Hand-over after Tuesday's visit to a maker of excavator attachments.

They show at machinery fairs and want a giant yellow humanoid robot on the stand. It has a model breaker for one hand and a model shear for the other. Both tools move, but they are blunt and do no work. The chest should recall an excavator's cab. The figure plays stored gestures; it need not walk.

**Place.** It stands at least 2.4 m tall, under a truss at 3.6 m that no gesture may touch. The footprint is at most 2.0 by 1.5 m. The hall allows no floor anchors and at most 500 kg all up. The figure must stay upright when pushed from any side with 500 N at 2 m height. Parts come in through a service door 1.6 m wide and 2.0 m high. Visitors stay behind a barrier 2.5 m from its middle.

**Motion.** The waist turns at least 30° each way and the head 45° each way. The arms rise to level in front and to 70° sideways, and go from hanging to level in 3 s. Each hand can carry a 1 kg sample. It runs eight hours a day for five days, indoors, dry, at 10 to 35 °C.

**Supply.** Our floor cabinet gives 48 V DC fused at 40 A, 24 V at 3 A, a two-channel stop line with its reset button, and Ethernet. No mains enters the figure. The stop function is to category 3 of ISO 13849-1, and a stopped arm must not drop.

**Numbers.** One figure a year. The aim is 120,000 US dollars to build, bought parts included.

**Who makes it.** We run a general fabrication and machine shop with its own paint booth. Outside firms cast, forge, mould, print, form plastics, laminate, cut gears, heat-treat, work wood and build electronics for us.

The designer's answer:

**Standing up without anchors**

A 500 N push at 2 m is 1,000 N·m at the floor. I allow 390 kg all up, about half of it for whatever the figure stands on. On its own soles, which end about 0.26 m behind the waist's axis, 187 kg of figure resists only 187 × 9.81 × 0.26 = 480 N·m. It would fall.

So the legs are fixed and bolted to a steel plate of 1,700 by 1,200 by 12.7 mm, which weighs 203 kg. The rear pads lie 0.37 m behind the waist and 0.51 m behind the plate's centre. Tipping backward takes 9.81 × (203 × 0.51 + 187 × 0.37) = 1,690 N·m. Arms swung back cost about 150 of that. A 19 mm plate would weigh 305 kg and leave 8 kg of the limit. In an 8 mm plate, the M12 foot bolts would have two thirds of a diameter of thread.

Motors in the legs would add drives and no gesture that the brief asks for. The legs are square steel tubes, 76.2 × 3. At the ankles, 1,000 N·m shared by two tubes of 20,600 mm³ gives 24 MPa. The foot bolts pass 22 mm holes under thick washers, so a welded leg can settle 5 mm each way before it is tightened.

**Arms under a truss**

I put the shoulders at 2.2 m, which brings the head to about 2.77 m. From shoulder to extended chisel tip is 620 + 129 + 704 = 1,453 mm. Straight overhead, that would reach 3.65 m and hit the truss, so the swing ends at 110° from hanging. The highest point is then 2,200 + 620 sin 20° + 833 = 3,245 mm.

For the loads I estimate 7.8 kg of upper arm at 0.38 m from the shoulder, 12.2 kg of forearm and breaker at 0.87 m, and the 1 kg sample at 1.43 m. A level arm needs 9.81 × (2.96 + 10.61 + 1.43) = 147 N·m. Reaching 45°/s in 0.4 s adds about 24.

A planetary servo of 80 mm size gives 60 N·m. It would need another 3:1 stage and separate bearings. I take a hollow strain wave actuator instead, rated 210 N·m, with brake, output encoder and crossed roller bearing inside. With the arm out sideways, that bearing sees about 200 N·m of tilt against 580. The same unit serves swing and lift on both sides.

This is also why the tools are mostly aluminium. A steel chisel would weigh 2.5 kg more at 1.2 m, another 30 N·m at the shoulder.

The other axes:

- **Twist.** With the upper arm level and the elbow square, it needs 9.81 × (12.2 × 0.25 + 0.81) = 38 N·m. A smaller actuator of the same kind gives 52.
- **Elbow.** It needs the same 38 N·m. A planetary servo set across the joint would stick out 260 mm, so it lies inside the upper arm and drives through 1:1 mitre gears, rated 50. The pinion has its own double-row bearing, so the gearhead carries torque only.
- **Wrist roll.** Even 11.3 kg at 0.1 m off the axis and the sample at 0.15 m make 12.6 N·m. A 9 N·m gearmotor through 20:48 teeth gives 20.
- **Head.** Turning uses the same turntable as the wrists. For the nod, 6 kg at 0.1 m is 6 N·m, and a gearmotor with crank and rod gives 12.
- **Jaw.** It weighs 1.1 kg with its centre some 0.06 m out, which is 0.7 N·m against 3.
- **Chisel.** It needs about 23 N to lift itself and the sample; the crank gives 150.

**A waist that passes cables**

Both arms level in front tilt the waist by 294 N·m. Two ball bearings 55 mm apart would see 5.3 kN each. A slewing ring spreads the load over twelve M10 screws on a 222 mm circle, at most about 440 N each, and leaves a 110 mm opening for cables.

With both arms out sideways, the upper body has about 63 kg·m² of inertia. Reaching 30°/s in half a second takes 66 N·m. The servo's 45 N·m through 4:1 teeth is rated at 150 after losses.

The ring needs flat seats. Its lower seat is faced after the pelvis is welded. The upper one is in a loose floor plate that is never welded, and the torso cage bolts to that with four screws.

**A skin for one figure**

Laminated or formed shells need a mould for nearly every piece, left and right. For one figure the cost aim rules that out. I draw the armour as flat facets and fold it from 5052 sheet, mostly 1.52 mm, with 2.28 on the chest flanks and sill and 3.04 on the pelvis shield. It stands on hexagon spacers, or on the trays and frames behind it. Helmet, pads and other rounded pieces are printed in PA12, mostly with walls of 3 to 3.5 mm, filled and painted. The helmet comes in pegged quarters to fit the printer.

The frames of the arms and neck follow the same thinking: mostly 6061 plate, laser-cut, with milled joint edges, screws and dowels. A 6 mm dowel in a reamed hole has under 0.01 mm of room, so holes made apart would not line up. Each frame is screwed together bare, reamed through both pieces and tagged as a set. The plate at the top of the upper arm is 19.05 thick, which leaves 6.5 mm of aluminium on each side of its dowels.

**Wiring and building it**

Every motor has its driver built in, so one 8 mm cable with power and CAN runs down each arm from plug to plug. It crosses each joint on the axis. Its 16 mm plugs pass the smallest bore, 18 mm. A free loop behind the elbow servo spreads the arm's twist.

All axes at rated torque and speed make 1,070 W. At 62 % efficiency that is 36 A from 48 V. Two contactors in series, one for each stop channel, cut the drives and let the brakes close.

Legs are welded up between their own feet and the levelled pelvis, painted, then bolted down. Ring, cage and swing actuators follow. Each arm is built on a bench and fixed to its hub with two dowels and four screws. Head, trays and most of the armour come last. For transport the arms and cage come off again and the cables unplug. Bearings are sealed or greased for life, and dry halls need no bellows.

**Against the brief**

- Look: met. The chest carries a folded cab with two acrylic panes, and both tools move but are blunt.
- Height: met, 2.77 m against at least 2.4. Truss: met, 3.25 m at the highest gesture, under 3.6.
- Footprint: met, 1.7 by 1.2 m of the 2.0 by 1.5. No anchors: met.
- Push: met, with about 1,540 N·m left at the weakest edge against 1,000.
- Mass: to be weighed. The allowance is 390 kg; the finished figure may come nearer 440, still under 500.
- Door, 1.6 m wide and 2.0 m high: met. The base is 1.2 m wide and 1.48 m high, and the torso with head is 1.33 m tall.
- Barrier: the arm stays inside it, as it reaches 1.83 m of the 2.5 from the waist's axis. Visitors can still reach over the barrier to the arm, or slip under the barrier: missed, with the ways out among the weak spots below.
- Ranges: met. Waist ±40° for 30°, head ±60° for 45°, arms 110° in front for 90° and 80° sideways for 70°.
- Hanging to level: about 2.4 s by the speeds, to be tested.
- 1 kg in each hand: the rated torques cover it. Whether the shear's jaw holds a sample firmly is to be tested. On a round chisel one would roll, so a flat 28 mm wide and 130 long is milled toward its point: met there once two 25 mm buckle straps, which aren't in the model yet, join the parts list. They go round sample and chisel. Pulled to 50 N each, they press with 200 N, which at a friction of 0.3 holds 60 N against the sample's 10. Over the flat's half width of 14 mm they resist tipping with 2.8 N·m, against 0.5 from a sample whose centre stands 50 mm off. The straps weigh about what the flat takes away, so the arm's loads stand. A plate screwed on there would strike the knee pad as the arm comes down, and so could a sample: its size is entered in the controller's outline of the tool before a show.
- Five days of eight hours, at up to 35 °C: to be tested.
- Supply: 36 A of the 40 at rated load. Peaks well above 40 A for a second must ride through the fuse, to be tested. The 24 V units draw 28 W, or 1.2 A of the 3: met. Stop line and Ethernet each have a socket on the inlet box: met. No mains inside: met.
- Category 3 stop: laid out for it, to be validated. Waist, shoulders, twists and elbows have brakes. Head, wrists and tools rely on gear friction, to be tested; any that sinks needs a brake too.
- Cost: not costed, so the 120,000 dollars aren't shown until bought parts, outside work and shop hours are priced. Folded and printed skins, four equal shoulder actuators and three equal turntables serve it.

Three weak spots must go before release. There are no hard stops: ranges, and the arms' distance from the body, exist only in the controller. A fault there could drive an arm into the truss, so each swing and lift needs fixed stops just past its range: missed. What has to be worked out is the jolt. A stretched arm with its sample has about 12.4 kg·m², and at the actuator's full 20 rpm it brings ½ × 12.4 × 2.09² = 27 J. Buffers must take that and the motor's push without loading the twist bearing past its 185 N·m.

The figure senses no people, so the barrier matters. A child can slip under it, so area scanners over the floor inside must open both stop channels: missed too, as there are none. Alone they would come too late. To the way that someone walks while the arms halt, ISO 13855 adds at least 0.85 m for an outstretched arm, and from the barrier to the arms' reach there is only 2.5 − 1.83 = 0.67 m. Either scanners with shorter gestures or a barrier closed down to the floor and too high to reach over, as an outstretched arm spans those 0.67 m, has to be settled with the buyer, and the halt has to be timed.

The third is the twist bearing. At the shoulder's 450 N·m peak, it would see about 330 N·m against its 185, so I set the shoulder drivers to 250 at most. One axis then gives it 183, too close on estimated masses, and swing and lift together can give 183 × √2 = 259: missed. The two drivers need a lower, shared limit, or the twist a stronger bearing, worked out from the weighed arm.

I accept the other weak spots. Reamed frames do not swap parts. Sheet edges are broken by hand before paint, and the ear pods have thin slivers.

design.py (build123d, millimetres) builds the pieces and their assembly, and ends with product, the parts list, where each made piece names the folder of its shop programs. Its other words: bodies: what moves as one, the first standing still; joins: how the copies of a body hold; joints: a tree, each at 0 in the pose drawn; loops: pins that close a linkage; couples: gears, screws, belts and cables; cables: drawn only; order: each copy with the way it comes from, and how far; show: about six seconds of the product at work; yearly: how many are made in a year; spec: the ratings, loads, sizes and flows of such a product; drives: what moves each axis; tools: tool points with their payload; tolerances: datums, sizes and fits that matter, by piece. Part 1 of 5:

FILE: design.py
"""Yellow exhibition humanoid: fixed legs, moving waist, head and arms, a model breaker and a model shear for hands."""

import functools
import math
from collections import defaultdict
from contextlib import contextmanager

from build123d import *


# ---------------------------------------------------------------- stock and standards
SKIN, T3, T5, T6, T8, T10, T13, T19 = 1.52, 3.04, 4.76, 6.35, 7.94, 9.53, 12.7, 19.05
BEND_R, SEAM = 2, 0.6  # inside radius of the armour's folds, half the gap at its corners
WALL, TUBE_WALL = 3, 3  # printed shells, square tubes
PITCH = {3: 0.5, 4: 0.7, 5: 0.8, 6: 1, 8: 1.25, 10: 1.5, 12: 1.75}
CLEAR = {3: 3.4, 4: 4.5, 5: 5.5, 6: 6.6, 8: 9, 10: 11, 12: 13.5}
PILOT_PLAY, PRESS, KEY_PLAY, LEAD_IN, NUT_PITCH = 0.06, 0.02, 0.3, 0.5, 1.5  # PRESS: an N7 seat
WASHER = {5: (5.3, 10, 1), 6: (6.4, 12, 1.6)}
DOWEL, RECESS = (6, 16), 1.5  # the dowels of the plate frames, and how deep a milled seat lies
SPACER_STUD, SPACER_BORE = 10, 12
CENTRE_HOLE = (4, 3.5)  # across and deep, for the tailstock
SOCKET = 4  # how far a socket stands out
INSERT_D, INSERT_L = 6, 8  # M5 heat-set insert
RIVET_NUT_D, RIVET_NUT_L, LONG_STUD = 7, 9.5, 15  # M5, in the walls of tubes
RIGHT, LEFT = -1, 1  # the robot's own sides, along x
SIDE = {RIGHT: "right", LEFT: "left"}
UP, DOWN, AHEAD, BEHIND = (0, 0, 1), (0, 0, -1), (0, -1, 0), (0, 1, 0)


def circle_of(diameter, count, start=0):
    """Points evenly spaced on a bolt circle."""
    return [(diameter / 2 * math.cos(a), diameter / 2 * math.sin(a)) for a in (math.radians(start + 360 * k / count) for k in range(count))]


def grid(xs, ys):
    return [(x, y) for y in ys for x in xs]


def both(x):
    return -x, x


def square_of(half):
    return grid(both(half), both(half))


def symmetric(half):
    """The whole outline from its half on +x."""
    return half + [(-p[0], *p[1:]) for p in reversed(half) if p[0]]


def flipped(points):
    return [(-p[0], *p[1:]) for p in points]


def paired(*facets):
    """Facets on +x, and their twins on -x."""
    return [*facets, *map(flipped, facets)]


WAIST, NECK, NOD = -14, -44, 4
SWING, LIFT = 0, {RIGHT: 26, LEFT: 9}
TWIST, ELBOW, ROLL = {RIGHT: -72, LEFT: 68}, {RIGHT: 29, LEFT: 79}, {RIGHT: -18, LEFT: 0}
JAW, CHISEL_CRANK = 38, 90
FOOT_TURN = {RIGHT: -29, LEFT: 8}
RANGE = {"waist": (-40, 40), "neck": (-60, 60), "nod": (-20, 20), "swing": (-30, 110), "lift": (0, 80),
         "twist": (-80, 80), "elbow": (0, 110), "roll": (-80, 80), "jaw": (0, 70)}

# ---------------------------------------------------------------- floor plate and feet
FLOOR_W, FLOOR_D, FLOOR_Y = 1700, 1200, -140
MAT, MAT_T, MATS = 100, 3, grid((-760, 0, 760), (FLOOR_Y - 510, FLOOR_Y + 510))
DECK = MAT_T + T13
PLATE_EYES = grid(both(FLOOR_W / 2 - 40), (FLOOR_Y - FLOOR_D / 2 + 160, FLOOR_Y + FLOOR_D / 2 - 160))  # M12, for lifting eyes
INLET_Y, INLET, INLET_SCREWS, INLET_SOCKETS = 380, (160, 80, 60), grid(both(87), (0,)), grid((-50, 10, 35, 60), (0,))  # where the cabinet plugs in
STANCE, FOOT_H = 505, 305
FOOT_CROWN = FOOT_H - T10
CHEEK_LOW_X, CHEEK_HIGH_X, CHEEK_BEND_R = 132, 86, 10
CHEEK_KINKS = (88, 142)
CHEEK_FRONT, CHEEK_REAR = (-140, -146, -218), (82, 128, 150)  # at the top, the upper and the lower kink
ARCH_Y, ARCH_W, ARCH_H = -15, 110, 210  # open down to the sole
TOE_Y, TOE_Z, TOE_D, TOE_L = -258, 28, 25.4, 390
HEEL_Y, HEEL_H = 235, 78
LUGS, LUG_D, LUG_BORE = [(-192, 50), (196, 46)], 52, 22
TIE_W, TIE_Z = 40, 156
BROW_H = 55
SOLE_Y, SOLE_RIM, FOOT_BOLTS = (-228, 228), 34, grid(both(72), (-200, 198))
SOLE_HOLE, SOLE_WASHER = 22, (13, 35, 5)  # a foot finds its place within 5 each way before it is bolted down
FLANGE, FLANGE_BOLTS, DUCT_D = 160, square_of(60), 44

# ---------------------------------------------------------------- legs and pelvis
ANKLE, KNEE, HIP = (STANCE, DECK + FOOT_H + T13), (372, 950), (225, 1310)  # x and z
TOE_OUT = 18
COLUMN, COLUMN_R = 76.2, 6
KNEE_PLATE = 104
SHIN_L, THIGH_L = math.dist(ANKLE, KNEE), math.dist(KNEE, HIP)
THIGH_SPLAY = math.degrees(math.atan2(KNEE[0] - HIP[0], HIP[1] - KNEE[1]))
CALF = [(38, 60), (190, 70), (290, 230), (280, 410), (190, 520), (38, 590)]  # y and z on the shin
CALF_HOLES = [((135, 150), 100), ((215, 260), 90), ((105, 290), 90), ((205, 385), 100), ((105, 480), 84)]
GUSSET = [(-30, 60, 8), (60, 60, 20), (76, 200, 30), (66, 310, 15), (-30, 310, 8)]  # outward and along the thigh
GUSSET_HOLES = grid((0, 40), (110, 160, 210, 260))
SHELL_GAP, GUARD_GAP = 60, 40
SHELL_Y = COLUMN / 2 + SHELL_GAP
GUARD_Y = SHELL_Y + SKIN + GUARD_GAP
GUARD_SCREWS, SHELL_SIDE_SCREW, SKIRT_SCREWS = (440, 500), 290, grid(both(18), (228,))
KNEE_PAD_SCREWS, OUTER_PAD_SCREWS, STRIP_SCREWS = (560, 600), (190, 290), (235, 290)
STAY_SCREW, STAY_INSERT, STAY, STAY_SEAT = 122, 96, (24, 52), 10  # props the skirt's sides
SHIN_SIDE_SCREWS = (STAY_SCREW, SHELL_SIDE_SCREW, *KNEE_PAD_SCREWS)
PELVIS_TOP, WEB_Y = 1405, 70
PELVIS_DECK = [(0, -138, 0), (120, -138, 20), (225, -82, 10), (225, 82, 10), (130, 128, 20), (60, 215, 15), (0, 215, 0)]
WEB_CROTCH = (50, 1205)
WEB_RELIEF = (60, 8)  # wide and deep: keeps the web and its seam from under the slewing ring's tapped holes
SHIELD_GAP, SHIELD_R, SHIELD_SCREWS = 80, 3.5, [*grid(both(105), (1362,)), *grid(both(45), (1268,))]
SHIELD_Y = WEB_Y + T6 + SHIELD_GAP
RUMP_SCREWS = grid(both(172), (1338, 1370))

# ---------------------------------------------------------------- servos: 60 mm flange motors on 80 mm planetary gearheads
MOTOR, MOTOR_400, MOTOR_200, BRAKE_L, DRIVER_L = 60, 88, 68, 36, 44
BIG_GEAR = dict(d=80, length=112, pilot=60, carrier=40, collar=25, shaft=20, key=6, screws=circle_of(70, 4, 45), screw=6)
WAIST_SHAFT_L, ELBOW_SHAFT_L, GEAR_COLLAR_H = 58, 50, 4
PLUG_D, PLUG_L, SERVO_PLUGS = 16, 26, grid((0,), both(14))  # M12 plugs: one brings the bus, the other passes it on
SMALL_PILOT, SMALL_SHAFT, SMALL_KEY, SMALL_SCREWS = 25, 12, 4, circle_of(35, 4, 45)
SMALL_D, SMALL_L, PANCAKE = 42, 108, (60, 52)
SMALL_SIZE = {"Turntable gearmotor": (SMALL_D, SMALL_L), "Nod gearmotor": (SMALL_D, SMALL_L), "Tool servo": PANCAKE}
SMALL_SOCKET = (2, 12)  # how far it stands out, and how far from the end
LONG_SHAFT, SHORT_SHAFT = 32, 24

# ---------------------------------------------------------------- hollow strain-wave actuators: size 32 for swings and lifts, size 20 for the twists
SIZE_32 = dict(body=122, body_l=84, flange=142, flange_l=28, boss=110, boss_l=20, spigot=44, bore=30, plugs=grid((46,), both(12)),
               case_screw=5, case_screws=circle_of(132, 8, 22.5), screw=6, screws=circle_of(96, 8, 22.5))
SIZE_20 = dict(body=76, body_l=65, flange=95, flange_l=20, boss=70, boss_l=14, spigot=30, bore=20, plugs=grid(both(30), (0,)),
               case_screw=4, case_screws=circle_of(86, 8, 22.5), screw=5, screws=circle_of(56, 6, 30))
SPIGOT_L, OUTPUT_THREAD = 4, 13

# ---------------------------------------------------------------- waist
RING_MODULE, RING_TEETH, WAIST_PINION_TEETH, BACKLASH = 3, 88, 22, 0.2
RING_BORE, RING_SPLIT, RING_H, RING_STEP, RING_FACE = 110, 182, 55, 8, (19, 47)
RING_INNER_BOLTS, RING_OUTER_BOLTS = circle_of(140, 12, 15), circle_of(222, 12, 15)
RING_BOLT_SEAT, RING_SEAT, RING_RIM = 35, PELVIS_TOP - RECESS, RING_MODULE * (RING_TEETH - 4)  # each race is centred in a recess
WAIST_CENTRES = RING_MODULE * (RING_TEETH + WAIST_PINION_TEETH) / 2
WAIST_HUB_D, WAIST_HUB_Z = 40, 7
SHROUD_RING, SHROUD_PINION, SHROUD_MOUTH, SHROUD_H = 276, 86, 256, 50  # inside diameters of the guard
SHROUD_FRONT_SCREW, *SHROUD_REAR_SCREWS = (circle_of(302, 1, angle)[0] for angle in (-45, 15, 60))
SHROUD_SCREWS, SHROUD_EAR = symmetric([SHROUD_FRONT_SCREW, *SHROUD_REAR_SCREWS]), 6
PINION_NOTCH = 84  # the pinion lifts out through the cage's floor

# ---------------------------------------------------------------- torso cage
POST, POST_R, POST_X, POST_Y, POST_TOP = 38.1, 6, 161, 120, 2150
CAGE_X, CAGE_Y = POST_X + POST / 2, POST_Y + POST / 2
CAGE_FOOT, WELD_LEDGE, CAGE_BOLTS = RING_SEAT + RING_H - RECESS + T13, 4, grid((0,), both(80))  # the welded cage is bolted to its floor, which stays flat
SHOULDER_X, SHOULDER_Z, NECK_DECK = 385, 2200, 2275
SHOULDER_PLATE_FOOT, SHOULDER_PLATE_Y, NECK_DECK_Y = 2098, 78, 70
SHOULDER_CLAMPS, CAGE_EYES = grid(both(84), (-76,)), grid(both(140), (42,))  # holes for the mill's clamps; M10 for lifting eyes, under the collar
FRONT_SCREWS, SIDE_SCREWS = (1650, 1810), (1520, 1880)
CAB_TOP_SCREW = 2000
SILL_SCREW = 1585
POST_SCREWS = (SILL_SCREW, *FRONT_SCREWS, CAB_TOP_SCREW)
BACK_SCREWS = (FRONT_SCREWS[0], CAB_TOP_SCREW)

# ---------------------------------------------------------------- shoulder
HUB_L, HUB_D, HUB_BORE, HUB_FLANGE_T, SWING_PILOT = 59, 84, 32, 10, 40
HUB_SEAT = SIZE_32["flange_l"] + SIZE_32["boss_l"] - RECESS
YOKE_BACK = SHOULDER_X - CAGE_X - T10 - HUB_SEAT - HUB_L
YOKE_BOLTS, HUB_DOWELS = circle_of(64, 4, 45), circle_of(64, 2, 90)
YOKE_GAP, YOKE_HALF, DRIVE_CHEEK_HALF, YOKE_EDGE_SCREWS = 57, 48, 78, both(35)
YOKE_DOWEL, YOKE_DOWELS = (10, 35), both(16)
LIFT_BEARING, LIFT_LIP, LIFT_FLOAT = (30, 62, 16), 54, 1  # 6206; the stub slides in it, as the actuator alone locates the arm
LIFT_COLLAR, LIFT_FLANGE, LIFT_FLANGE_T, LIFT_BOLTS = 38, 70, 8, circle_of(56, 4, 45)
LIFT_SHOULDER = YOKE_GAP + T19
ROOT_GAP, ROOT_HALF, ROOT_L, ROOT_EDGE_SCREWS, ROOT_DOWELS = 45, 45, 168, (*both(37), *both(22)), both(8)
ROOT_Y, TWIST_PLATE_L = ROOT_GAP + T10, 102
LIFT_SEAT = ROOT_Y + SIZE_32["boss_l"]
CHEEK_SCREWS, DRIVE_CHEEK_SCREWS = square_of(39), square_of(58)  # the upper ones carry the cap
PAD_SCREWS, DELTOID_SCREWS = [CHEEK_SCREWS[0], (-54, 0)], grid((8,), (-105, -135))
CAP_GAP = (40, 90)

# ---------------------------------------------------------------- turntable for the neck and the wrists
TABLE_BEARING = (30, 55, 13)  # 6006
TABLE_BODY, TABLE_L, TABLE_FLANGE, TABLE_FLANGE_T, TABLE_BOLTS = 64, 48, 88, 8, circle_of(77, 4, 45)
TABLE_MODULE, WHEEL_TEETH, PINION_TEETH, WHEEL_FACE = 2, 48, 20, (3, 15)
TABLE_CENTRES = TABLE_MODULE * (WHEEL_TEETH + PINION_TEETH) / 2
TABLE_FACE, TABLE_BOSS, TABLE_PILOT, TABLE_BORE, TABLE_SCREWS = 24, 68, 30, 18, circle_of(50, 4, 45)
TABLE_PLATE_X, PINION_HUB = (-50, 94), 26
WRIST_GUARD_H, WRIST_GUARD_SCREWS = 19, grid((-44, 50), both(44))

# ---------------------------------------------------------------- upper arm and elbow
UPPER_ARM_L = 620
ARM_TOP = UPPER_ARM_L - ROOT_L - SIZE_20["flange_l"] - SIZE_20["boss_l"]
ARM_GAP, ARM_HALF, ARM_EDGE_SCREWS, ARM_DOWELS = 42, 42, both(33), both(21)
ARM_HEAD_T = T19  # the arm hangs on the dowels in this plate's edges, 1.6 diameters from its faces and from the side plates' ends
PINION_PLATE_Z, ELBOW_MOTOR_Z = 42, 68
PINION_BEARING, PINION_SEAT_L, PINION_LIP, PINION_SHIM = (35, 62, 20), 16, 55, 0.5  # 3007; it takes the teeth's load off the gearhead
PINION_BEARING_Z = PINION_PLATE_Z + PINION_SEAT_L - PINION_BEARING[2]
ELBOW_BEARING, ELBOW_BEARING_X = (25, 47, 12), 38  # 6005
CUP_BODY, CUP_FLANGE, CUP_END, CUP_LIP, CUP_BOLTS = 55, 76, 54, 39, circle_of(66, 4, 45)
CUP_SHIM, CUP_RING = 2, (40, 46.5)  # a shim behind each bearing holds the shaft both ways; they come 0.5 thicker, and are peeled to set the mesh and 0.05 of end play
MITRE_MODULE, MITRE_TEETH, MITRE_NOSE = 2.5, 24, 23
PINION_HUBS = [(42, PINION_BEARING_Z - PINION_SHIM), (PINION_BEARING[0] + PRESS, ELBOW_MOTOR_Z - 8)]  # diameter, and how far from the apex
WHEEL_HUBS, WHEEL_PRESS = [(42, ELBOW_BEARING_X - 1), (31, ELBOW_BEARING_X)], 0.03
MITRE_ROOM, MITRE_FLOOR, MITRE_GUARD_SCREWS = 72, 17.5, grid(both(21), (PINION_PLATE_Z + T19 / 2,))  # inside the gears' guard
ELBOW_COLLAR, ELBOW_HEX, ELBOW_KEY, FORK_GAP = 30, 19, (8, 14), 58  # two keys: 63 MPa at the rated torque
CLIP_REACH, CLIP_RISE, ARM_CLIP = 12, 5.5, (26, 105)  # a cable clip's loop from its screw; the screw on the side plate
FOREARM_CLIP = {RIGHT: (42, -20, 18), LEFT: (55, 14, 45)}  # its loop on the bracket: from the elbow, at what angle to y, and the straight run after it
PANEL_GAP, PANEL_SCREWS = 20, (135, 340)
PANEL_X = ARM_GAP + T6 + PANEL_GAP
WRIST_AT, WRIST_MOTOR_WAY = {RIGHT: (20, -105), LEFT: (190, 34)}, {RIGHT: 1, LEFT: -1}  # y and z from the elbow
WRIST_EDGE_SCREWS, WRIST_DOWELS, TOOL_CLOCK = (-34, 40), (-20, 26), {RIGHT: 90, LEFT: 0}
FOREARM_CHEEK = {RIGHT: [(-30, 30, 28), (-30, -113, 6), (76, -113, 6), (76, -76, 15), (26, 30, 28)],
                 LEFT: [(-40, 8, 24), (108, 74, 30), (238, 64, 10), (238, 26, 6), (100, 26, 20), (-6, -40, 24)]}
FOREARM_HOLES = {RIGHT: [((18, -58), 44)], LEFT: [((100, 48), 20)]}

# ---------------------------------------------------------------- crank and rod for nod, jaw and chisel
THROW, ROD_L, LEVER, ROD_W, PIN_D, PIN_L = 20, 100, 28, 16, 8, 5

# ---------------------------------------------------------------- breaker
SPINE_X, COVER_GAP = -5, {-1: 55, 1: 65}
BOX_W, BOX_D, BOX_L = sum(COVER_GAP.values()) + T10, 132, 338  # inside the covers; the hatch faces -x
COVER_SCREWS = {-1: grid(both(38), (28, 302)), 1: grid(both(54), (95, 255))}
EAR_PLATE = [(69, T10, 0), (105, T10, 0), (105, 110, 25), (88, 160, 12), (69, 166, 0)]
EAR_PLATE_SCREWS, EAR_PLATE_SLOT = (78, 96), (87, 75, 70, 13)
HEAD_PLATE = (140, 212)
BAND_L, BAND_D, NOSE_D, NOSE_L, GUIDE_BOLTS = 32, 112, 66, 62, circle_of(92, 4, 45)
CHISEL_D, CHISEL_L, CHISEL_POINT, CHISEL_PIN = 40, 420, 55, 14  # a light, blunt dummy that strikes nothing
CHISEL_FLAT = SPINE_X - T10 / 2 + SHORT_SHAFT
GUIDE_SPIGOT, GUIDE_SPIGOT_L = 56, 20
CHISEL_BUSH, CHISEL_PLAY = (40, 44, 30), 0.15  # the bushes close by 0.04 as they are pressed in
SAMPLE_FLAT = 240  # where the flat for a strapped sample begins, clear of the guide at full stroke; it runs out at the point
BREAKER_SERVO_Z, SPINE_SCREWS = 178, grid((SPINE_X,), both(46))
BRACE = [(0, 0, 0), (54, 0, 0), (54, 22, 4), (16, 60, 4), (0, 60, 0)]  # ties the spine to the head and foot plates
BRACE_FOOT_SCREW, BRACE_SCREWS = 42, (24, 48)
HATCH, HATCH_Z, HATCH_GAP = (72, 176), 112, 6

# ---------------------------------------------------------------- shear: outlines as (up, along the tool)
SHEAR_FLANGE, RIB_L, RIB_AT, RIB_SCREWS, RIB_END_SCREWS = 206, 100, 80, (36, 88), both(20)
SHEAR_GAP = 41
SHEAR_CHEEK = [(-108, T10, 0), (-146, 142, 30), (-156, 408, 12), (-104, 418, 6), (-100, 357, 20), (-56, 302, 30), (30, 302, 35), (90, 222, 30), (90, T10, 0)]
JAW_PIVOT, SHEAR_SERVO, NOSE_PINS, NOSE_PIN_D = (14, 257), (22, 157), [(-132, 387), (-134, 320)], 24
JAW_OUTLINE = [(-15, -40, 20), (-47, 18, 10), (-59, 48, 12), (-130, 27, 4), (-136, 47, 8), (-64, 111, 45), (122, 88, 30), (152, 69, 18), (142, 30, 20), (60, -2, 30)]  # shut
JAW_HOLES = [((123, 56), 22), ((32, 65), 30)]
JAW_T, JAW_PLAY = 18, 0.4  # the jaw is faced to this thickness; its end play between the trunnions' collars
LOWER_JAW_CORNER, JAW_SWEEP, JAW_SLOT = (-44, 240), 145, JAW_T + 2  # where the fixed jaw begins; the slot that the moving one shuts into
BLADE, BLADE_RISE, BLADE_SCREWS, BLADE_BACKING = (58, 26), 6, grid(both(17), (-5,)), 5.5  # blunt, as on any model
SHEAR_WINDOW, SHEAR_EYE = (-4, 44, 64, 44), (-56, 44)
SHEAR_COVER, SHEAR_COVER_H = [(-94, 72, 6), (72, 72, 6), (72, 228, 10), (-46, 228, 15), (-112, 190, 10)], 14
SHEAR_COVER_SCREWS, PIVOT_WASHER = [(58, 214), (-92, 180), (50, 88)], (9, 28, 3)
TRUNNION_D, TRUNNION_COLLAR = 16, 26

# ---------------------------------------------------------------- neck and head
NECK_PLATE_D, NECK_RING_H, NECK_RING_SCREWS = 164, 37, [(0, -68), (0, 68)]
NOD_Z, FORK_X, FORK_HALF, FORK_EDGE_SCREWS, FORK_DOWELS = 2490, 36, 30, both(20), both(8)
FORK_DUCT = (39, 22)  # for the head's cable: over the spindle, and across
NOD_RISE = NOD_Z - NECK_DECK - TABLE_FACE - T10
CRADLE_X = FORK_X + SHORT_SHAFT
CRADLE_TOP, CRADLE_FOOT, CRADLE_Y, BRIDGE_SCREWS = 84, -16, (-42, 54), (-30, 10)
NOD_BUSH, PIVOT_PIN_L = (8, 12, 12, 16, 1.5), 15  # bore, outside, length, flange, its thickness
EAR_GAP, EAR_BASE, EAR_SCREWS = 50, 150, grid((-22, 16), (0,))
EAR_X = CRADLE_X + EAR_GAP
VISOR_SCREWS, NAPE_SCREWS = grid(both(35), (-100,)), grid(both(CRADLE_X - T13 / 2), (-3,))
# z, half width, front, back
HELMET = [(-10, 138, -174, 132), (30, 141, -179, 136), (100, 138, -173, 140), (165, 125, -146, 141), (210, 110, -100, 141), (246, 98, -36, 140), (272, 90, 26, 138)]
HELMET_SEAM = -23
BROW = [(0, 42), (54, 4), (104, 50), (160, 72), (160, -40)]  # the face's opening, x and z
EYE, EYE_D = (76, 152), 66
CREST, CREST_W = [(-170, 40), (-183, 52), (-181, 104), (-158, 160), (-138, 152), (-160, 50)], 22  # y and z
HELMET_VENT = [(22, 172, 8), (92, 160, 8), (98, 232, 8), (48, 234, 8)]
BROW_SLIT, HELMET_STUD = (38, 88, 9, 62), ((66, -2), 14, 276)
PEG, PEG_BOSS = (8, 4), (20, 16)  # pegs that locate the prints of helmet and visor on each other
HELMET_PEG_PLAY, VISOR_PEG_PLAY = 0.7, 0.5  # across their holes; the glue fills it
HELMET_PEGS, SEAM_PEGS, VISOR_PEGS = (175, 115, 70, 10), (10, 70), (170, 215)  # seen from the shell's middle, in degrees from the rear or the side
HELMET_MIDDLE = (0, HELMET_SEAM, 110)
VISOR = [(-117, 86, -102), (-90, 104, -142), (-40, 117, -162), (20, 119, -164), (CRADLE_TOP, 114, -156)]  # z, half width, front
VISOR_BACK = -4
NAPE = [(-117, 86, 96), (-90, 104, 116), (-40, 117, 122), (10, 119, 122)]  # z, half width, back

# ---------------------------------------------------------------- seats that bearings and bushes are pressed into
LIFT_SEAT_D, TABLE_SEAT_D, PINION_SEAT_D = (round(part[1] - PRESS, 2) for part in (LIFT_BEARING, TABLE_BEARING, PINION_BEARING))
GUIDE_SEAT_D, NOD_SEAT_D = 43.94, 11.97

# ---------------------------------------------------------------- printed pads: rows of (along, from, to, rim, crown)
EAR_POD = [(-148, -10, 22, -30, -16), (-120, -30, 44, -22, 8), (-76, -50, 54, -6, 32), (-24, -50, 46, 1, 44), (24, -44, 42, 2, 50), (60, -34, 34, 6, 50), (82, -16, 18, 16, 42)]
LOW_SEAT, PAD_SEAT, EAR_SEAT, STRIP_SEAT, HIGH_SEAT = 7, 18, 12, 52, 62  # where the screws bear
EAR_SLOTS = [(-80, 6, 16, 46), (34, -16, 24, 14)]
EAR_LEAN, EAR_AT = 37, (30, 38)
SHOULDER_PAD = [(-98, -18, 22, 9, 24), (-80, -38, 44, 9, 34), (-30, -52, 56, 9, 38), (40, -48, 56, 9, 38), (90, -36, 40, 9, 34), (112, -24, 26, 9, 26)]
PAD_AT, PAD_LEAN = (-52, -72), 52
OUTER_PAD = [(108, -36, 36, 44, 70), (140, -60, 60, 42, 88), (210, -72, 72, 42, 98), (290, -68, 68, 44, 98), (335, -56, 56, 50, 90), (352, -40, 40, 54, 78)]
THIGH_STRIP = [(68, -126, -70, 14, 42), (98, -126, -36, 18, 62), (160, -112, 0, 22, 80), (240, -88, 28, 20, 78), (315, -62, 34, 18, 62), (350, -36, 22, 18, 40)]
KNEE_PAD = [(520, -22, 40, 44, 72), (545, -38, 66, 40, 86), (610, -42, 96, 38, 98), (675, -24, 114, 40, 102), (715, 10, 118, 44, 98), (735, 40, 104, 50, 84)]
KNEE_CAP = [(415, -60, 60, 0, 22), (450, -60, 60, 0, 24), (545, -56, 56, 0, 22), (575, -50, 50, 0, 36), (620, -48, 48, 0, 42), (652, -34, 34, 0, 22)]
KNEE_BOSS = ((606, 0), 76, 48)  # where, across, high
BUCKLE = [(-148, 1300, 1392, 0, 10), (-120, 1268, 1392, 0, 15), (-65, 1238, 1392, 0, 21), (0, 1228, 1392, 0, 24), (65, 1238, 1392, 0, 21), (120, 1268, 1392, 0, 15), (148, 1300, 1392, 0, 10)]
BUCKLE_LINE = 1331
# x, half depth, bottom, top
COLLAR_END = [(99, 106, 2158, 2290), (150, 108, 2153, 2290), (205, 104, 2158, 2290), (246, 88, 2192, 2290)]
COLLAR_R, COLLAR_GAP = 40, SHOULDER_PLATE_Y + 2
COLLAR_NOTCH, COLLAR_SCREWS = (128, 2238, 46, 36), grid((122, 166), (0,))
LAMP, LAMP_AT, LAMP_SCREWS = (140, 16, 14), (170, -42), grid(both(62), (0,))
LAMP_LEAD = (140, -42)
HOOP, HOOP_Y, HOOP_SCREWS = (116, 100, 26, 30), -222, both(103)  # half width, drop, band, depth

# ---------------------------------------------------------------- chest
TRAY_Y = CAGE_Y + T3
FLANK_GAP, FLANK_T, FLANK_R = 80, 2.28, 2.5
FLANK_Y = TRAY_Y + SKIN + FLANK_GAP
CAB_X, CAB_Y, CAB_FOOT, CAB_WAIST, CAB_BROW, CAB_TOP = 140, -272, 1615, 1797, (-232, 2082), (-205, 2126)
UPPER_WINDOW, LOWER_WINDOW, PANE_LAP, PANE_T = (252, 258), (252, 62), 8, 3
LATCH_AT, LATCH_NOTCH, LATCH_EYE = (48, 1704), 40, ((48, 1671), 12)
CHEST_POD, CHEST_POD_H, CHEST_POD_SCREWS = [(274, 1784, 6), (326, 1784, 6), (336, 1866, 20), (310, 1908, 10), (278, 1866, 20)], 16, grid((292,), (1798, 1820))
WING_X, WINGS, WING_SCREW_X, WING_SCREWS = 275, [(1530, 1675), (1785, 1920)], 262, (1555, 1810)  # the tray's wings carry the flanks
SILL_GAP, SILL_Z = 130, (1542, 1611)
FLANK_WINDOW, FLANK_SLOT = [(218, 1682), (296, 1682), (296, 1740), (274, 1772)], (228, 1606, 132, 30)
SIDE_GAP, HOOD_GAP = 60, 90
TRAY_Z = (1500, 2090)
CONTROLLER, CONTROLLER_Z, CONTROLLER_SCREWS = (200, 160, 45), 1940, grid(both(108), both(60))
BOARD, BOARD_AT, BOARD_SCREWS, BOARD_GAP = (90, 80, 1.6), (92, 1700), grid(both(40), both(35)), 10
BOARD_PLUGS = {"inlet": (-20, -28), "fan": (22, -28), "lamp": (36, 4), "relay": (-30, 4), "hub": (-22, 27), "controller": (16, 27)}
CONTACTOR, CONTACTORS_AT, POWER_H = (46, 60, 58), grid((0,), (1612, 1702)), 30
RELAY, RELAY_AT = (46, 100, 56), (-92, 1690)
RELAY_SOCKETS = dict(zip(("cabinet", "button", "first", "second", "board"), grid((0,), range(-36, 37, 18))))
FUSE_BLOCK, FUSE_BLOCK_AT, FUSE_WAYS, HUB_SOCKET = (130, 60, 38), (0, 1870), grid(range(-50, 51, 20), (14,)), (50, -14)
FAN, FAN_AT, FAN_SCREWS = (80, 80, 25), (0, 2040), square_of(35.75)
TRAY_SLOTS = [(0, 1980, 264, 24), (0, 1782, 264, 24), (0, 1522, 220, 28)]
CAB_SLOT, CONTROLLER_SOCKETS = (0, 1825, 120, 30), [(-1, 32), (-1, 14)]
HOOD_VENTS, HOOD_VENT = grid(both(65), (*range(1950, 2040, 20), *range(1660, 1730, 20))), (110, 8)
STOP_AT, STOP_HOLE = (-58, 1566), 22.5
POWER_D, BUS_D, CONTROL_D, LEAD_D, PLUG_H, CABLE_BEND = 14, 8, 7, 5.5, 10, 3.1  # cables, the board's sockets, and a bend's radius in diameters
PLUG_REACH = 26  # from a plug to its cable's first corner
TWIST_LOOP = (22, 42), (-30, 54), (398, 365, 285)  # behind the elbow servo: its way down and its way up (outward and back); where it leaves the axis, falls and turns
LEG_CABLES, GLAND = {RIGHT: [(0, POWER_D)], LEFT: [(x, CONTROL_D) for x in (-9, 0, 9)]}, {RIGHT: "Power gland", LEFT: "Signal gland"}

# ---------------------------------------------------------------- folded armour: the facets of each inner face
TUBE_FACE = -COLUMN / 2
SKIRT_TOP, SKIRT_HEM = (101, 205), (134, -4)  # x and z of its sides


def skirt_x(z):
    return SKIRT_TOP[0] + (SKIRT_HEM[0] - SKIRT_TOP[0]) * (z - SKIRT_TOP[1]) / (SKIRT_HEM[1] - SKIRT_TOP[1])


SKIRT = [symmetric([(30, TUBE_FACE, 244), (30, TUBE_FACE, 205)]),
         symmetric([(30, TUBE_FACE, 205), (76, -100, 205)]),
         symmetric([(76, -100, 205), (108, -168, -4)]),
         *paired([(76, -100, 205), (108, -168, -4), (skirt_x(-4), -142, -4), (skirt_x(205), -75, 205)],
                 [(skirt_x(z), y, z) for y, z in ((-75, 205), (-142, -4), (20, 34), (50, 234))])]
SHIN_SHELL = [symmetric([(72, -SHELL_Y, 530), (72, -SHELL_Y, 250)]),
              *paired([(72, -SHELL_Y, 530), (72, -SHELL_Y, 250), (SHELL_Y, -72, 212), (SHELL_Y, -72, 530)],
                      [(SHELL_Y, -72, 530), (SHELL_Y, -72, 212), (SHELL_Y, 52, 240), (SHELL_Y, 62, 420), (SHELL_Y, 10, 440), (SHELL_Y, 0, 512)])]
KNEE_GUARD = [symmetric([(62, -GUARD_Y, 655), (82, -GUARD_Y, 322)]),
              symmetric([(62, -GUARD_Y, 655), (68, -122, 726)]),
              symmetric([(82, -GUARD_Y, 322), (90, -158, 240)]),
              *paired([(62, -GUARD_Y, 655), (82, -GUARD_Y, 322), (92, -106, 322), (74, -100, 560), (70, -112, 655)],
                      [(82, -GUARD_Y, 322), (90, -158, 240), (100, -112, 240), (93, -106, 310)])]
SHIELD = [symmetric([(165, -SHIELD_Y, 1432), (165, -SHIELD_Y, 1252), (122, -SHIELD_Y, 1196)]),
          symmetric([(122, -SHIELD_Y, 1196), (66, -128, 1092), (30, -122, 1070)]),
          *paired([(165, -SHIELD_Y, 1432), (165, -SHIELD_Y, 1252), (236, -130, 1298), (236, -130, 1432)],
                  [(236, -130, 1432), (236, -130, 1298), (270, -96, 1322), (284, -82, 1352), (254, -112, 1436)])]
RUMP = [symmetric([(60, 224, 1450), (95, 224, 1388), (95, 224, 1190), (45, 224, 1105)]),
        *paired([(95, 224, 1388), (95, 224, 1190), (150, WEB_Y + T6, 1306), (150, WEB_Y + T6, 1388)],
                [(150, WEB_Y + T6, 1388), (150, WEB_Y + T6, 1306), (190, WEB_Y + T6, 1322), (190, WEB_Y + T6, 1388)])]
FLANK_X, FLANK_SCREWS = 148, grid((POST_X,), FRONT_SCREWS) + grid((WING_SCREW_X,), WING_SCREWS)
FLANK_EDGE = [(302, -FLANK_Y, 1528), (312, -FLANK_Y, 1835), (292, -206, 1925), (258, -192, 2000), (208, -182, 2055), (FLANK_X, -182, 2055)]
FLANK_RIM = [(324, -150, 1540), (334, -150, 1834), (301, -142, 1962), (266, -142, 2026), (213, -147, 2074), (FLANK_X, -147, 2074)]
FLANK = [[(FLANK_X, -FLANK_Y, 1528), *FLANK_EDGE[:2], (FLANK_X, -FLANK_Y, 1835)], [(FLANK_X, -FLANK_Y, 1835), *FLANK_EDGE[1:]],
         *([*FLANK_EDGE[k:k + 2], *FLANK_RIM[k:k + 2][::-1]] for k in range(5))]
CAB_SIDE = [(CAB_X, *CAB_BROW), (CAB_X, CAB_Y, CAB_WAIST), (CAB_X, CAB_Y, CAB_FOOT), (CAB_X, -TRAY_Y, CAB_FOOT), (CAB_X, -TRAY_Y, CAB_TOP[1]), (CAB_X, *CAB_TOP)]
CAB = [symmetric([(CAB_X, *CAB_BROW), (CAB_X, CAB_Y, CAB_WAIST)]),
       symmetric([(CAB_X, CAB_Y, CAB_WAIST), (CAB_X, CAB_Y, CAB_FOOT)]),
       symmetric([(CAB_X, *CAB_TOP), (CAB_X, *CAB_BROW)]),
       symmetric([(CAB_X, -TRAY_Y, CAB_TOP[1]), (CAB_X, *CAB_TOP)]),
       *paired(CAB_SIDE, [(CAB_X, -TRAY_Y, CAB_FOOT), (CAB_X, -TRAY_Y, CAB_TOP[1]), (176, -TRAY_Y, 2080), (176, -TRAY_Y, 1630)])]
SILL_Y = -TRAY_Y - SILL_GAP
SILL = [symmetric([(CAB_X, SILL_Y, SILL_Z[1]), (CAB_X, SILL_Y, SILL_Z[0])]),
        symmetric([(CAB_X, SILL_Y, SILL_Z[0]), (CAB_X, -190, SILL_Z[0])]),
        *paired([(CAB_X, SILL_Y, SILL_Z[1]), (CAB_X, SILL_Y, SILL_Z[0]), (CAB_X, -190, SILL_Z[0]), (CAB_X, -TRAY_Y, SILL_Z[0] + 2), (CAB_X, -TRAY_Y, SILL_Z[1])],
                [(CAB_X, -TRAY_Y, SILL_Z[1]), (CAB_X, -TRAY_Y, SILL_Z[0] + 2), (176, -TRAY_Y, SILL_Z[0] + 2), (176, -TRAY_Y, SILL_Z[1])])]
COLLAR_TOP = NECK_DECK + 10
COLLAR = [[(x, y, COLLAR_TOP) for x, y in ((96, -98), (96, 104), (-96, 104), (-96, -98))],
          symmetric([(96, -98, COLLAR_TOP), (96, -118, 2250)]), symmetric([(96, -118, 2250), (96, -122, 2150)]),
          symmetric([(96, 104, COLLAR_TOP), (96, 122, 2250)]), symmetric([(96, 122, 2250), (96, 122, 2150)])]
COLLAR_MIDDLE_SCREWS = grid(both(84), both(52))
HOOD_Y = TRAY_Y + HOOD_GAP
HOOD = [symmetric([(178, HOOD_Y, 2060), (178, HOOD_Y, 1550)]),
        symmetric([(178, HOOD_Y, 2060), (205, 146, 2122)]), symmetric([(178, HOOD_Y, 1550), (205, 146, 1500)]),
        *paired([(178, HOOD_Y, 2060), (178, HOOD_Y, 1550), (205, 146, 1500), (205, 146, 2122)])]
SIDE_X = CAGE_X + SIDE_GAP
SIDE_PROFILE = [(194, 2096), (SIDE_X, 2040), (SIDE_X, 1730), (CAGE_X, 1650), (CAGE_X, 1490)]  # x and z; drawn in where the wrist passes
SIDE_COVER = [*([(x, y, z) for (x, z), y in zip((a, b, b, a), (-134, -134, 134, 134))] for a, b in (SIDE_PROFILE[k:k + 2] for k in (1, 0, 2, 3))),
              *([(SIDE_X, 134 * k, 2040), (SIDE_X, 134 * k, 1730), (186, 136 * k, 1670), (186, 136 * k, 2090)] for k in both(1))]
CAP_Y = LIFT_SHOULDER + sum(CAP_GAP) / 2
CAP_OUTLINE = [(-112, 66), (-30, 138), (14, 138), (84, 72), (100, 44), (30, -62)]  # x outward, and z
CAP = [*([(x, y, z) for (x, z), y in zip((a, b, b, a), (-CAP_Y, -CAP_Y, CAP_Y, CAP_Y))] for a, b in (CAP_OUTLINE[2:4], CAP_OUTLINE[1:3], CAP_OUTLINE[:2])),
       *([(x, y, z) for x, z in CAP_OUTLINE] for y in both(CAP_Y))]
DELTOID = [[(76, y, z) for y, z in ((-32, -48), (-32, -198), (32, -198), (32, -48))],
           *(facet for k in both(1) for facet in (
               [(76, 32 * k, -48), (76, 32 * k, -198), (54, ROOT_Y * k, -198), (54, ROOT_Y * k, -30)],
               [(54, ROOT_Y * k, -30), (54, ROOT_Y * k, -198), (-34, ROOT_Y * k, -198), (-34, ROOT_Y * k, -76), (20, ROOT_Y * k, -60)]))]
DELTOID_SLOT = (36, -122, 10, 110)
OUTER_PANEL = [[(PANEL_X, y, z) for y, z in ((-38, 414), (-62, 160), (-84, 126), (-60, 84), (-4, 26), (142, 16), (70, 215), (42, 414))],
               [(PANEL_X, -38, 414), (PANEL_X, -62, 160), (30, -82, 168), (30, -58, 414)],
               [(PANEL_X, 42, 414), (PANEL_X, 70, 215), (30, 86, 220), (30, 58, 414)]]
INNER_PANEL = [[(PANEL_X, y, z) for y, z in ((-36, 414), (-42, 160), (-52, 120), (-30, 70), (44, 66), (62, 130), (40, 200), (36, 414))],
               [(PANEL_X, -36, 414), (PANEL_X, -42, 160), (30, -64, 168), (30, -58, 414)],
               [(PANEL_X, 36, 414), (PANEL_X, 40, 200), (48, 56, 206), (48, 52, 414)]]
BOX_COVER = [[(-BOX_W / 2, y, z) for y, z in ((-BOX_D / 2, T10 + 1), (BOX_D / 2, T10 + 1), (BOX_D / 2, BOX_L + T13), (-BOX_D / 2, BOX_L + T13))],
             *([(x, y, z) for x, z in ((-BOX_W / 2, T10 + 1), (-SEAM, T10 + 1), (-SEAM, BOX_L + T13), (-BOX_W / 2, BOX_L + T13))] for y in both(BOX_D / 2))]


# ================================================================ features that many pieces share
def face(origin, normal=(0, 0, 1), x_dir=None):
    """A place whose z is the normal."""
    return Plane(origin, x_dir=x_dir, z_dir=normal).location


def front(y):
    """Looks toward -y; points on it are (x, z)."""
    return face((0, y, 0), (0, -1, 0), (1, 0, 0))


def back(y):
    """Looks toward +y; points on it are (-x, z)."""
    return face((0, y, 0), (0, 1, 0), (-1, 0, 0))


def flank(x, way=None):
    """Looks away from the middle along x, or along way; points on it are (y, z) toward +x and (-y, z) toward -x."""
    way = way or math.copysign(1, x)
    return face((x, 0, 0), (way, 0, 0), (0, way, 0))


def top(z):
    return Pos(0, 0, z)


def under(z):
    """Looks down; points on it are (x, -y)."""
    return Pos(0, 0, z) * Rot(180, 0, 0)


def spots(frame, points):
    return [frame * Pos(*p) for p in points]


def outline(points, mode=Mode.ADD):
    """Sketches a polygon; a third number rounds that corner."""
    with BuildSketch() as shape:
        turning = sum(a[0] * b[1] - a[1] * b[0] for a, b in zip(points, [*points[1:], points[0]]))
        Polygon(*[p[:2] for p in (points if turning > 0 else points[::-1])], align=None)
        for x, y, *radius in points:
            if radius and radius[0]:
                fillet(shape.vertices().sort_by_distance((x, y, 0))[0], radius[0])
    add(shape.sketch, mode=mode)


def holes(points, diameter):
    """Sketches round holes."""
    with Locations(*points):
        Circle(diameter / 2, mode=Mode.SUBTRACT)


def rod(frame, points, diameter, depth, mode=Mode.ADD):
    """Cylinders that run from the frame's face against its normal."""
    with Locations(*spots(frame, points)):
        Cylinder(diameter / 2, depth, align=(Align.CENTER, Align.CENTER, Align.MAX), mode=mode)


def drill(frame, points, diameter, depth):
    rod(frame, points, diameter, depth, Mode.SUBTRACT)


def tap(frame, points, size, depth):
    """Blind tapped holes, drilled three pitches deeper."""
    core, deep = (size - PITCH[size]) / 2, depth + 3 * PITCH[size]
    hole = revolved([(0, 0), (size / 2, 0), (size / 2, -depth), (core, -depth), (core, -deep), (0, -deep - 0.6 * core)])
    with Locations(*spots(frame, points)):
        add(hole, mode=Mode.SUBTRACT)


def dowel_holes(frame, points, size, depth):
    """Blind reamed holes with a lead-in, drilled a little deeper."""
    core = size / 2 - 0.1
    hole = revolved([(0, 0), (size / 2 + LEAD_IN, 0), (size / 2, -LEAD_IN), (size / 2, -depth), (core, -depth), (core, -depth - 0.5), (0, -depth - 0.5 - 0.6 * core)])
    with Locations(*spots(frame, points)):
        add(hole, mode=Mode.SUBTRACT)


def lead_in(frame, points, diameter):
    """Chamfers the mouths of holes in a face."""
    with Locations(*spots(frame, points)):
        Cone(diameter / 2 - LEAD_IN, diameter / 2 + LEAD_IN, 2 * LEAD_IN, align=(Align.CENTER, Align.CENTER, Align.MAX), mode=Mode.SUBTRACT)


def seat(frame, points, diameter, depth):
    """Holes that fit, with a lead-in."""
    drill(frame, points, diameter, depth)
    lead_in(frame, points, diameter)


def through_seat(points, diameter, thickness):
    """Holes that fit, through a plate that is entered from either side."""
    seat(top(thickness), points, diameter, thickness)
    lead_in(under(0), [(x, -y) for x, y in points], diameter)


def edge_joint(frame, screws, dowels, thickness, depth, mate):
    """The M5 screws and the dowels in a plate's milled edge; mate is the thickness of the plate that lies against it."""
    tap(frame, grid(screws, (thickness / 2,)), 5, depth)
    dowel_holes(frame, grid(dowels, (thickness / 2,)), DOWEL[0], math.ceil(DOWEL[1] - mate + 0.5))


def block(size, place=Location(), mode=Mode.ADD, radius=0):
    """A box that stands on a place, its upright edges rounded."""
    with BuildSketch(Plane(place)) as plan:
        RectangleRounded(*size[:2], radius) if radius else Rectangle(*size[:2])
    extrude(plan.sketch, size[2], mode=mode)


def pierce(frame, points, depth):
    """Cuts a polygon through what lies within depth of the frame's face."""
    with BuildSketch(Plane(frame)) as window:
        outline(points)
    extrude(window.sketch, depth, both=True, mode=Mode.SUBTRACT)


def rectangle(x, y, width, height, radius=4):
    return [(x + i * width / 2, y + j * height / 2, radius) for i, j in ((-1, -1), (1, -1), (1, 1), (-1, 1))]


def chamfered(profile):
    """The corners of a turned profile (diameter, z); a third number chamfers that corner. Gives (radius, z)."""
    corners, out = [Vector(p[0] / 2, p[1]) for p in profile], []
    for k, p in enumerate(profile):
        ways = [(corners[n % len(corners)] - corners[k]).normalized() * p[2] for n in (k - 1, k + 1)] if len(p) > 2 else [Vector()]
        out += [((corners[k] + way).X, (corners[k] + way).Y) for way in ways]
    return out


def revolved(points):
    return Solid.revolve(Face(Wire.make_polygon([(r, 0, z) for r, z in points])), 360, Axis.Z)


def turned(profile, mode=Mode.ADD):
    """Revolves a profile about z."""
    with BuildSketch(Plane.XZ) as half:
        outline(chamfered(profile))
    revolve(half.sketch, Axis.Z, mode=mode)


def centred(z):
    """The start of a profile whose lower end has a centre hole."""
    return (0, z + CENTRE_HOLE[1]), (CENTRE_HOLE[0], z)


def ring(bore, outside, z0, z1, edge=0.0):
    return [(bore, z0), *((outside, z, edge) if edge else (outside, z) for z in (z0, z1)), (bore, z1)]


def key_depth(key):
    """DIN 6885: how deep the key sits in its shaft."""
    return {4: 2.5, 6: 3.5, 8: 4}[key]


def key_top(shaft, key):
    return shaft / 2 + {4: 1.5, 6: 2.5, 8: 3}[key]


def key_seat(shaft, key, length, z, mode=Mode.SUBTRACT, way=1):
    """A round-ended keyway, or the key in it, on the +x side of a shaft along z, or on the other."""
    floor = shaft / 2 - key_depth(key)
    with BuildSketch(Plane((way * floor, 0, z), x_dir=(0, 0, 1), z_dir=(way, 0, 0))) as slot:
        SlotOverall(length, key)
    extrude(slot.sketch, key_top(shaft, key) - floor + (mode == Mode.SUBTRACT), mode=mode)


def keyed_bore(shaft, key, z0, z1, ways=(1,)):
    drill(top(z1), [(0, 0)], shaft, z1 - z0)
    reach = key_top(shaft, key) + KEY_PLAY
    for way in ways:
        block((reach, key, z1 - z0), Pos(way * reach / 2, 0, z0), Mode.SUBTRACT)


def teeth(module, count, z0, z1):
    """Involute spur teeth at 20 degrees, one of them on +x."""
    pitch, pressure = module * count / 2, math.radians(20)
    base, tip, root = pitch * math.cos(pressure), pitch + module, pitch - 1.25 * module
    involute = lambda angle: math.tan(angle) - angle
    half = lambda r: (math.pi * module / 2 - BACKLASH) / (2 * pitch) + involute(pressure) - involute(math.acos(min(base / r, 1)))
    start, edges = max(base, root), []
    for k in range(count):
        point = lambda r, side, k=k: Vector(r, 0, z0).rotate(Axis.Z, 360 * k / count + side * math.degrees(half(r)))
        for side in both(1):
            edges.append(Edge.make_three_point_arc(*(point(r, side) for r in (start, (start + tip) / 2, tip))))
            if start > root:
                edges.append(Edge.make_line(point(root, side), point(start, side)))
        edges += [Edge.make_line(point(tip, -1), point(tip, 1)), Edge.make_line(point(root, 1), point(root, -1, k + 1))]
    extrude(Face(Wire(edges)), z1 - z0, dir=(0, 0, 1))


def facet_normal(corners):
    return sum((a.cross(b) for a, b in zip(corners, [*corners[1:], corners[0]])), Vector()).normalized()

def fold(facets, outward, thickness=SKIN, radius=BEND_R):
    """Folded sheet over flat facets; the metal lies on the outward side of the first.

    Each further facet is folded from the first one that it shares an edge with. Other shared edges are open corners.
    """
    edges_of = lambda names: list(zip(names, [*names[1:], names[0]]))
    names, places, normals, folds = [], [], [], []
    for facet in facets:
        at = {p: Vector(p) for p in facet}
        if not names:
            facet = facet if facet_normal(list(at.values())).dot(Vector(outward)) > 0 else facet[::-1]
            normal = facet_normal([at[p] for p in facet])
        else:
            parent, (a, b) = next((k, e) for k, known in enumerate(names) for e in edges_of(known) if {e, e[::-1]} & set(edges_of(facet)))
            facet = facet if (b, a) in edges_of(facet) else facet[::-1]
            at[a], at[b] = places[parent][a], places[parent][b]
            along, normal = (at[b] - at[a]).normalized(), facet_normal([at[p] for p in facet])
            normal = (normal - along * normal.dot(along)).normalized()
            at = {p: v - normal * (v - at[a]).dot(normal) for p, v in at.items()}
            folds.append((parent, len(names), a, b))
        names.append(facet), places.append(at), normals.append(normal)

    inward = lambda k, a, b: normals[k].cross(places[k][b] - places[k][a]).normalized()
    convex = lambda parent, child, a, b: inward(child, b, a).dot(normals[parent]) < 0
    setback = {}
    for parent, child, a, b in folds:
        reach = (radius + thickness * (not convex(parent, child, a, b))) * math.tan(math.radians(normals[parent].get_angle(normals[child])) / 2)
        setback[parent, a, b] = setback[child, b, a] = reach

    def relief(corner, *sides):
        """How far a fold stops short of a corner where another fold meets it."""
        meeting = [reach for (k, a, b), reach in setback.items() if k in sides and corner in (a, b)]
        return max(meeting) + 1 if len(meeting) > 2 else 0

    ends, solids = {}, []
    for parent, child, a, b in folds:
        along = (places[parent][b] - places[parent][a]).normalized()
        line = places[parent][a] + along * relief(a, parent, child), places[parent][b] - along * relief(b, parent, child)
        p, q = ends[parent, a, b] = [v + inward(parent, a, b) * setback[parent, a, b] for v in line]
        ends[child, b, a] = [v + inward(child, b, a) * setback[child, b, a] for v in line[::-1]]
        n = normals[parent]
        axis = Axis(p + n * (-radius if convex(parent, child, a, b) else radius + thickness), n.cross(normals[child]))
        solids.append(Solid.revolve(Face(Wire.make_polygon([p, q, q + n * thickness, p + n * thickness])), n.get_angle(normals[child]), axis))
    for k, facet in enumerate(names):
        corners, sides = [], edges_of(facet)
        for before, (a, b) in zip([sides[-1], *sides], sides):
            if (k, a, b) in ends:
                corners += ends[k, a, b]
            elif (k, *before) not in ends:
                seams = [e for e in (before, (a, b)) if any(e[::-1] in edges_of(other) for other in names)]
                corners.append(places[k][a] + sum((inward(k, *e) * SEAM for e in seams), Vector()) / max(len(seams), 1))
        solids.append(Solid.extrude(Face(Wire.make_polygon(corners)), normals[k] * thickness))
    add(solids[0].fuse(*solids[1:], tol=1e-5))


def arch(x, y0, y1, z0, z1, fullness=3):
    """A section across x: a rounded arch from y0 to y1, standing on z0."""
    turns = [math.radians(a) for a in (0, 8, 25, 50, 72, 90, 108, 130, 155, 172, 180)]
    power = lambda v: math.copysign(abs(round(v, 9)) ** (2 / fullness), v)
    points = [Vector(x, (y0 + y1) / 2 + (y1 - y0) / 2 * power(math.cos(t)), z0 + (z1 - z0) * power(math.sin(t))) for t in turns]
    return Wire([Edge.make_spline(points, parameters=list(range(len(points)))), Edge.make_line(points[-1], points[0])])


def pillow(rows, screws, bearing, size=5, fullness=3, knob=None):
    """A hollow pad lofted along x and open toward z = 0, where its bosses stand; their screws bear at the height bearing."""
    room = [(x + WALL * ((k == 0) - (k == len(rows) - 1)), y0 + WALL, y1 - WALL, z0 - 2, z1 - WALL) for k, (x, y0, y1, z0, z1) in enumerate(rows)]
    outer, inner = (Solid.make_loft([arch(*row, fullness) for row in table]) for table in (rows, room))
    if knob:
        (x, y), across, high = knob
        outer, inner = (solid.fuse(Solid.make_cylinder(across / 2 - wall, high - wall - 2, Plane((x, y, 2)))) for solid, wall in ((outer, 0), (inner, WALL)))
    crown, rim, boss = max(row[4] for row in rows) + 10, max(row[3] for row in rows) + 1, 2 * size + 8
    add(outer.cut(inner.cut(*(Solid.make_cylinder(boss / 2, crown + 5, Plane((x, y, -5))) for x, y in screws))))
    rod(top(rim), screws, boss, rim)
    drill(top(crown), screws, CLEAR[size], crown)
    drill(top(crown), screws, 2 * size + 1, crown - bearing)


def shell_cap(points, height, screws):
    """A printed cap with sloping walls, open toward z = 0, where a boss stands at each screw."""
    with BuildSketch() as plan:
        outline(points)
    with BuildSketch() as room:
        add(plan.sketch)
        offset(amount=-WALL)
    extrude(plan.sketch, height, taper=10)
    extrude(room.sketch, height - WALL, taper=10, mode=Mode.SUBTRACT)
    rod(top(height), screws, 13, height)


def ovals(rows, wall=0, fullness=2.3):
    """A loft along z through ovals of (z, half width, front, back); with wall, the room inside."""
    power = lambda v: math.copysign(abs(round(v, 9)) ** (2 / fullness), v)
    section = lambda z, half, y0, y1: [Vector((half - wall) * power(x), (y0 + y1) / 2 + ((y1 - y0) / 2 - wall) * power(y), z) for x, y in circle_of(2, 16, 101.25)]
    return Solid.make_loft([Wire([Edge.make_spline(section(*row), periodic=True, parameters=list(range(17)))]) for row in rows])


def handed(part, side, plane=Plane.YZ):
    """The part as drawn is the left one."""
    return part if side == LEFT else mirror(part, plane)


def limb(low, high, side):
    """A leg member's frame: z from its low end to its high end, turned out about that line."""
    splay = math.degrees(math.atan2(low[0] - high[0], high[1] - low[1]))
    return Pos(side * low[0], 0, low[1]) * Rot(0, -side * splay, 0) * Rot(0, 0, side * TOE_OUT)


OUT = {LEFT: Location(), RIGHT: Rot(0, 0, 180)}  # turns +x outward
FOOT = {s: Pos(s * STANCE, 0, DECK) * Rot(0, 0, FOOT_TURN[s]) for s in SIDE}
SHIN = {s: limb(ANKLE, KNEE, s) for s in SIDE}
THIGH = {s: limb(KNEE, HIP, s) for s in SIDE}
HIP_FACE = {s: Pos(s * HIP[0], 0, HIP[1]) * Rot(0, -s * THIGH_SPLAY, 0) for s in SIDE}


# ================================================================ floor plate, feet, legs, pelvis
def make_floor_plate():
    with BuildPart() as part:
        with BuildSketch():
            outline(rectangle(0, FLOOR_Y, FLOOR_W, FLOOR_D, 15))
            holes([tuple(p.position)[:2] for s in SIDE for p in spots(FOOT[s], FOOT_BOLTS)] + PLATE_EYES, 12)
            holes([(x, y + INLET_Y) for x, y in INLET_SCREWS], 5)
        extrude(amount=T13)
    return part.part


def make_sole():
    middle, length, width = sum(SOLE_Y) / 2, SOLE_Y[1] - SOLE_Y[0], 2 * (CHEEK_LOW_X + T8 + 8)
    with BuildPart() as part:
        with BuildSketch():
            outline(rectangle(0, middle, width, length, 10))
            outline(rectangle(0, middle, width - 2 * SOLE_RIM, length - 120, 20), Mode.SUBTRACT)
            holes(FOOT_BOLTS, SOLE_HOLE)
        extrude(amount=T6)
    return part.part


def make_foot_cheek(side):
    (low, high), crown = CHEEK_KINKS, FOOT_CROWN
    kink = lambda x, k, z: [(x, CHEEK_FRONT[k], z), (x, CHEEK_REAR[k], z)]
    crest, upper, lower = kink(CHEEK_HIGH_X, 0, crown), kink(CHEEK_HIGH_X, 1, high), kink(CHEEK_LOW_X, 2, low)
    base = [(CHEEK_LOW_X, y, z) for y, z in ((HEEL_Y - 25, HEEL_H), (HEEL_Y, HEEL_H - 25), (HEEL_Y, T6), (TOE_Y + 4, T6), (TOE_Y + 4, 48), (TOE_Y + 30, 52))]
    with BuildPart() as part:
        fold([lower + base, lower + upper[::-1], upper + crest[::-1]], (1, 0, 0), T8, CHEEK_BEND_R)
        outside = flank(CHEEK_LOW_X + T8 + 1)
        with BuildSketch(Plane(outside)):
            outline(rectangle(ARCH_Y, 0, ARCH_W, 2 * ARCH_H, 50))
        extrude(amount=-CHEEK_LOW_X, mode=Mode.SUBTRACT)
        drill(outside, LUGS, LUG_BORE, T8 + 2)
        drill(outside, [(TOE_Y, TOE_Z)], TOE_D, T8 + 2)
    return handed(part.part, side)


def make_foot_lug():
    with BuildPart() as part:
        with BuildSketch():
            Circle(LUG_D / 2)
            holes([(0, 0)], LUG_BORE)
        extrude(amount=T19)
    return part.part


def make_toe_bar():
    with BuildPart() as part:
        Cylinder(TOE_D / 2, TOE_L)
    return part.part


def make_foot_tie():
    with BuildPart() as part:
        block((2 * CHEEK_HIGH_X, TIE_W, T8))
    return part.part


def make_foot_brow():
    with BuildPart() as part:
        with BuildSketch():
            outline(symmetric([(CHEEK_HIGH_X, 0, 0), (CHEEK_HIGH_X, -BROW_H, 0), (CHEEK_HIGH_X - 18, -BROW_H, 0), (CHEEK_HIGH_X - 36, -22, 15)]))
        extrude(amount=T8)
    return part.part


def make_foot_top():
    with BuildPart() as part:
        with BuildSketch():
            outline(rectangle(0, (CHEEK_FRONT[0] + CHEEK_REAR[0]) / 2, 2 * (CHEEK_HIGH_X + T8), CHEEK_REAR[0] - CHEEK_FRONT[0]))
            holes(FLANGE_BOLTS, CLEAR[12])
            holes([(0, 0)], DUCT_D)
        extrude(amount=T10)
    return part.part


def make_leg_flange(bolt_hole):
    with BuildPart() as part:
        with BuildSketch():
            RectangleRounded(FLANGE, FLANGE, 3)
            holes(FLANGE_BOLTS, bolt_hole)
            holes([(0, 0)], DUCT_D)
        extrude(amount=T13)
    return part.part


def make_knee_plate():
    with BuildPart() as part:
        with BuildSketch():
            RectangleRounded(KNEE_PLATE, KNEE_PLATE, 15)
            holes([(0, 0)], DUCT_D)
        extrude(amount=T10)
    return part.part


def square_tube(size, wall, radius, z0, z1):
    with BuildSketch(Plane.XY.offset(z0)) as section:
        RectangleRounded(size, size, radius)
        RectangleRounded(size - 2 * wall, size - 2 * wall, radius - wall, mode=Mode.SUBTRACT)
    extrude(section.sketch, z1 - z0)


def make_shin_column(side):
    with BuildPart() as part:
        square_tube(COLUMN, TUBE_WALL, COLUMN_R, -COLUMN, SHIN_L - T10)
        split(bisect_by=Plane(SHIN[LEFT].inverse() * top(ANKLE[1])))
        drill(front(TUBE_FACE), [*grid((0,), GUARD_SCREWS), *SKIRT_SCREWS], RIVET_NUT_D, TUBE_WALL)
        for x in both(COLUMN / 2):
            drill(flank(x), grid((0,), SHIN_SIDE_SCREWS), RIVET_NUT_D, TUBE_WALL)
    return handed(part.part, side)
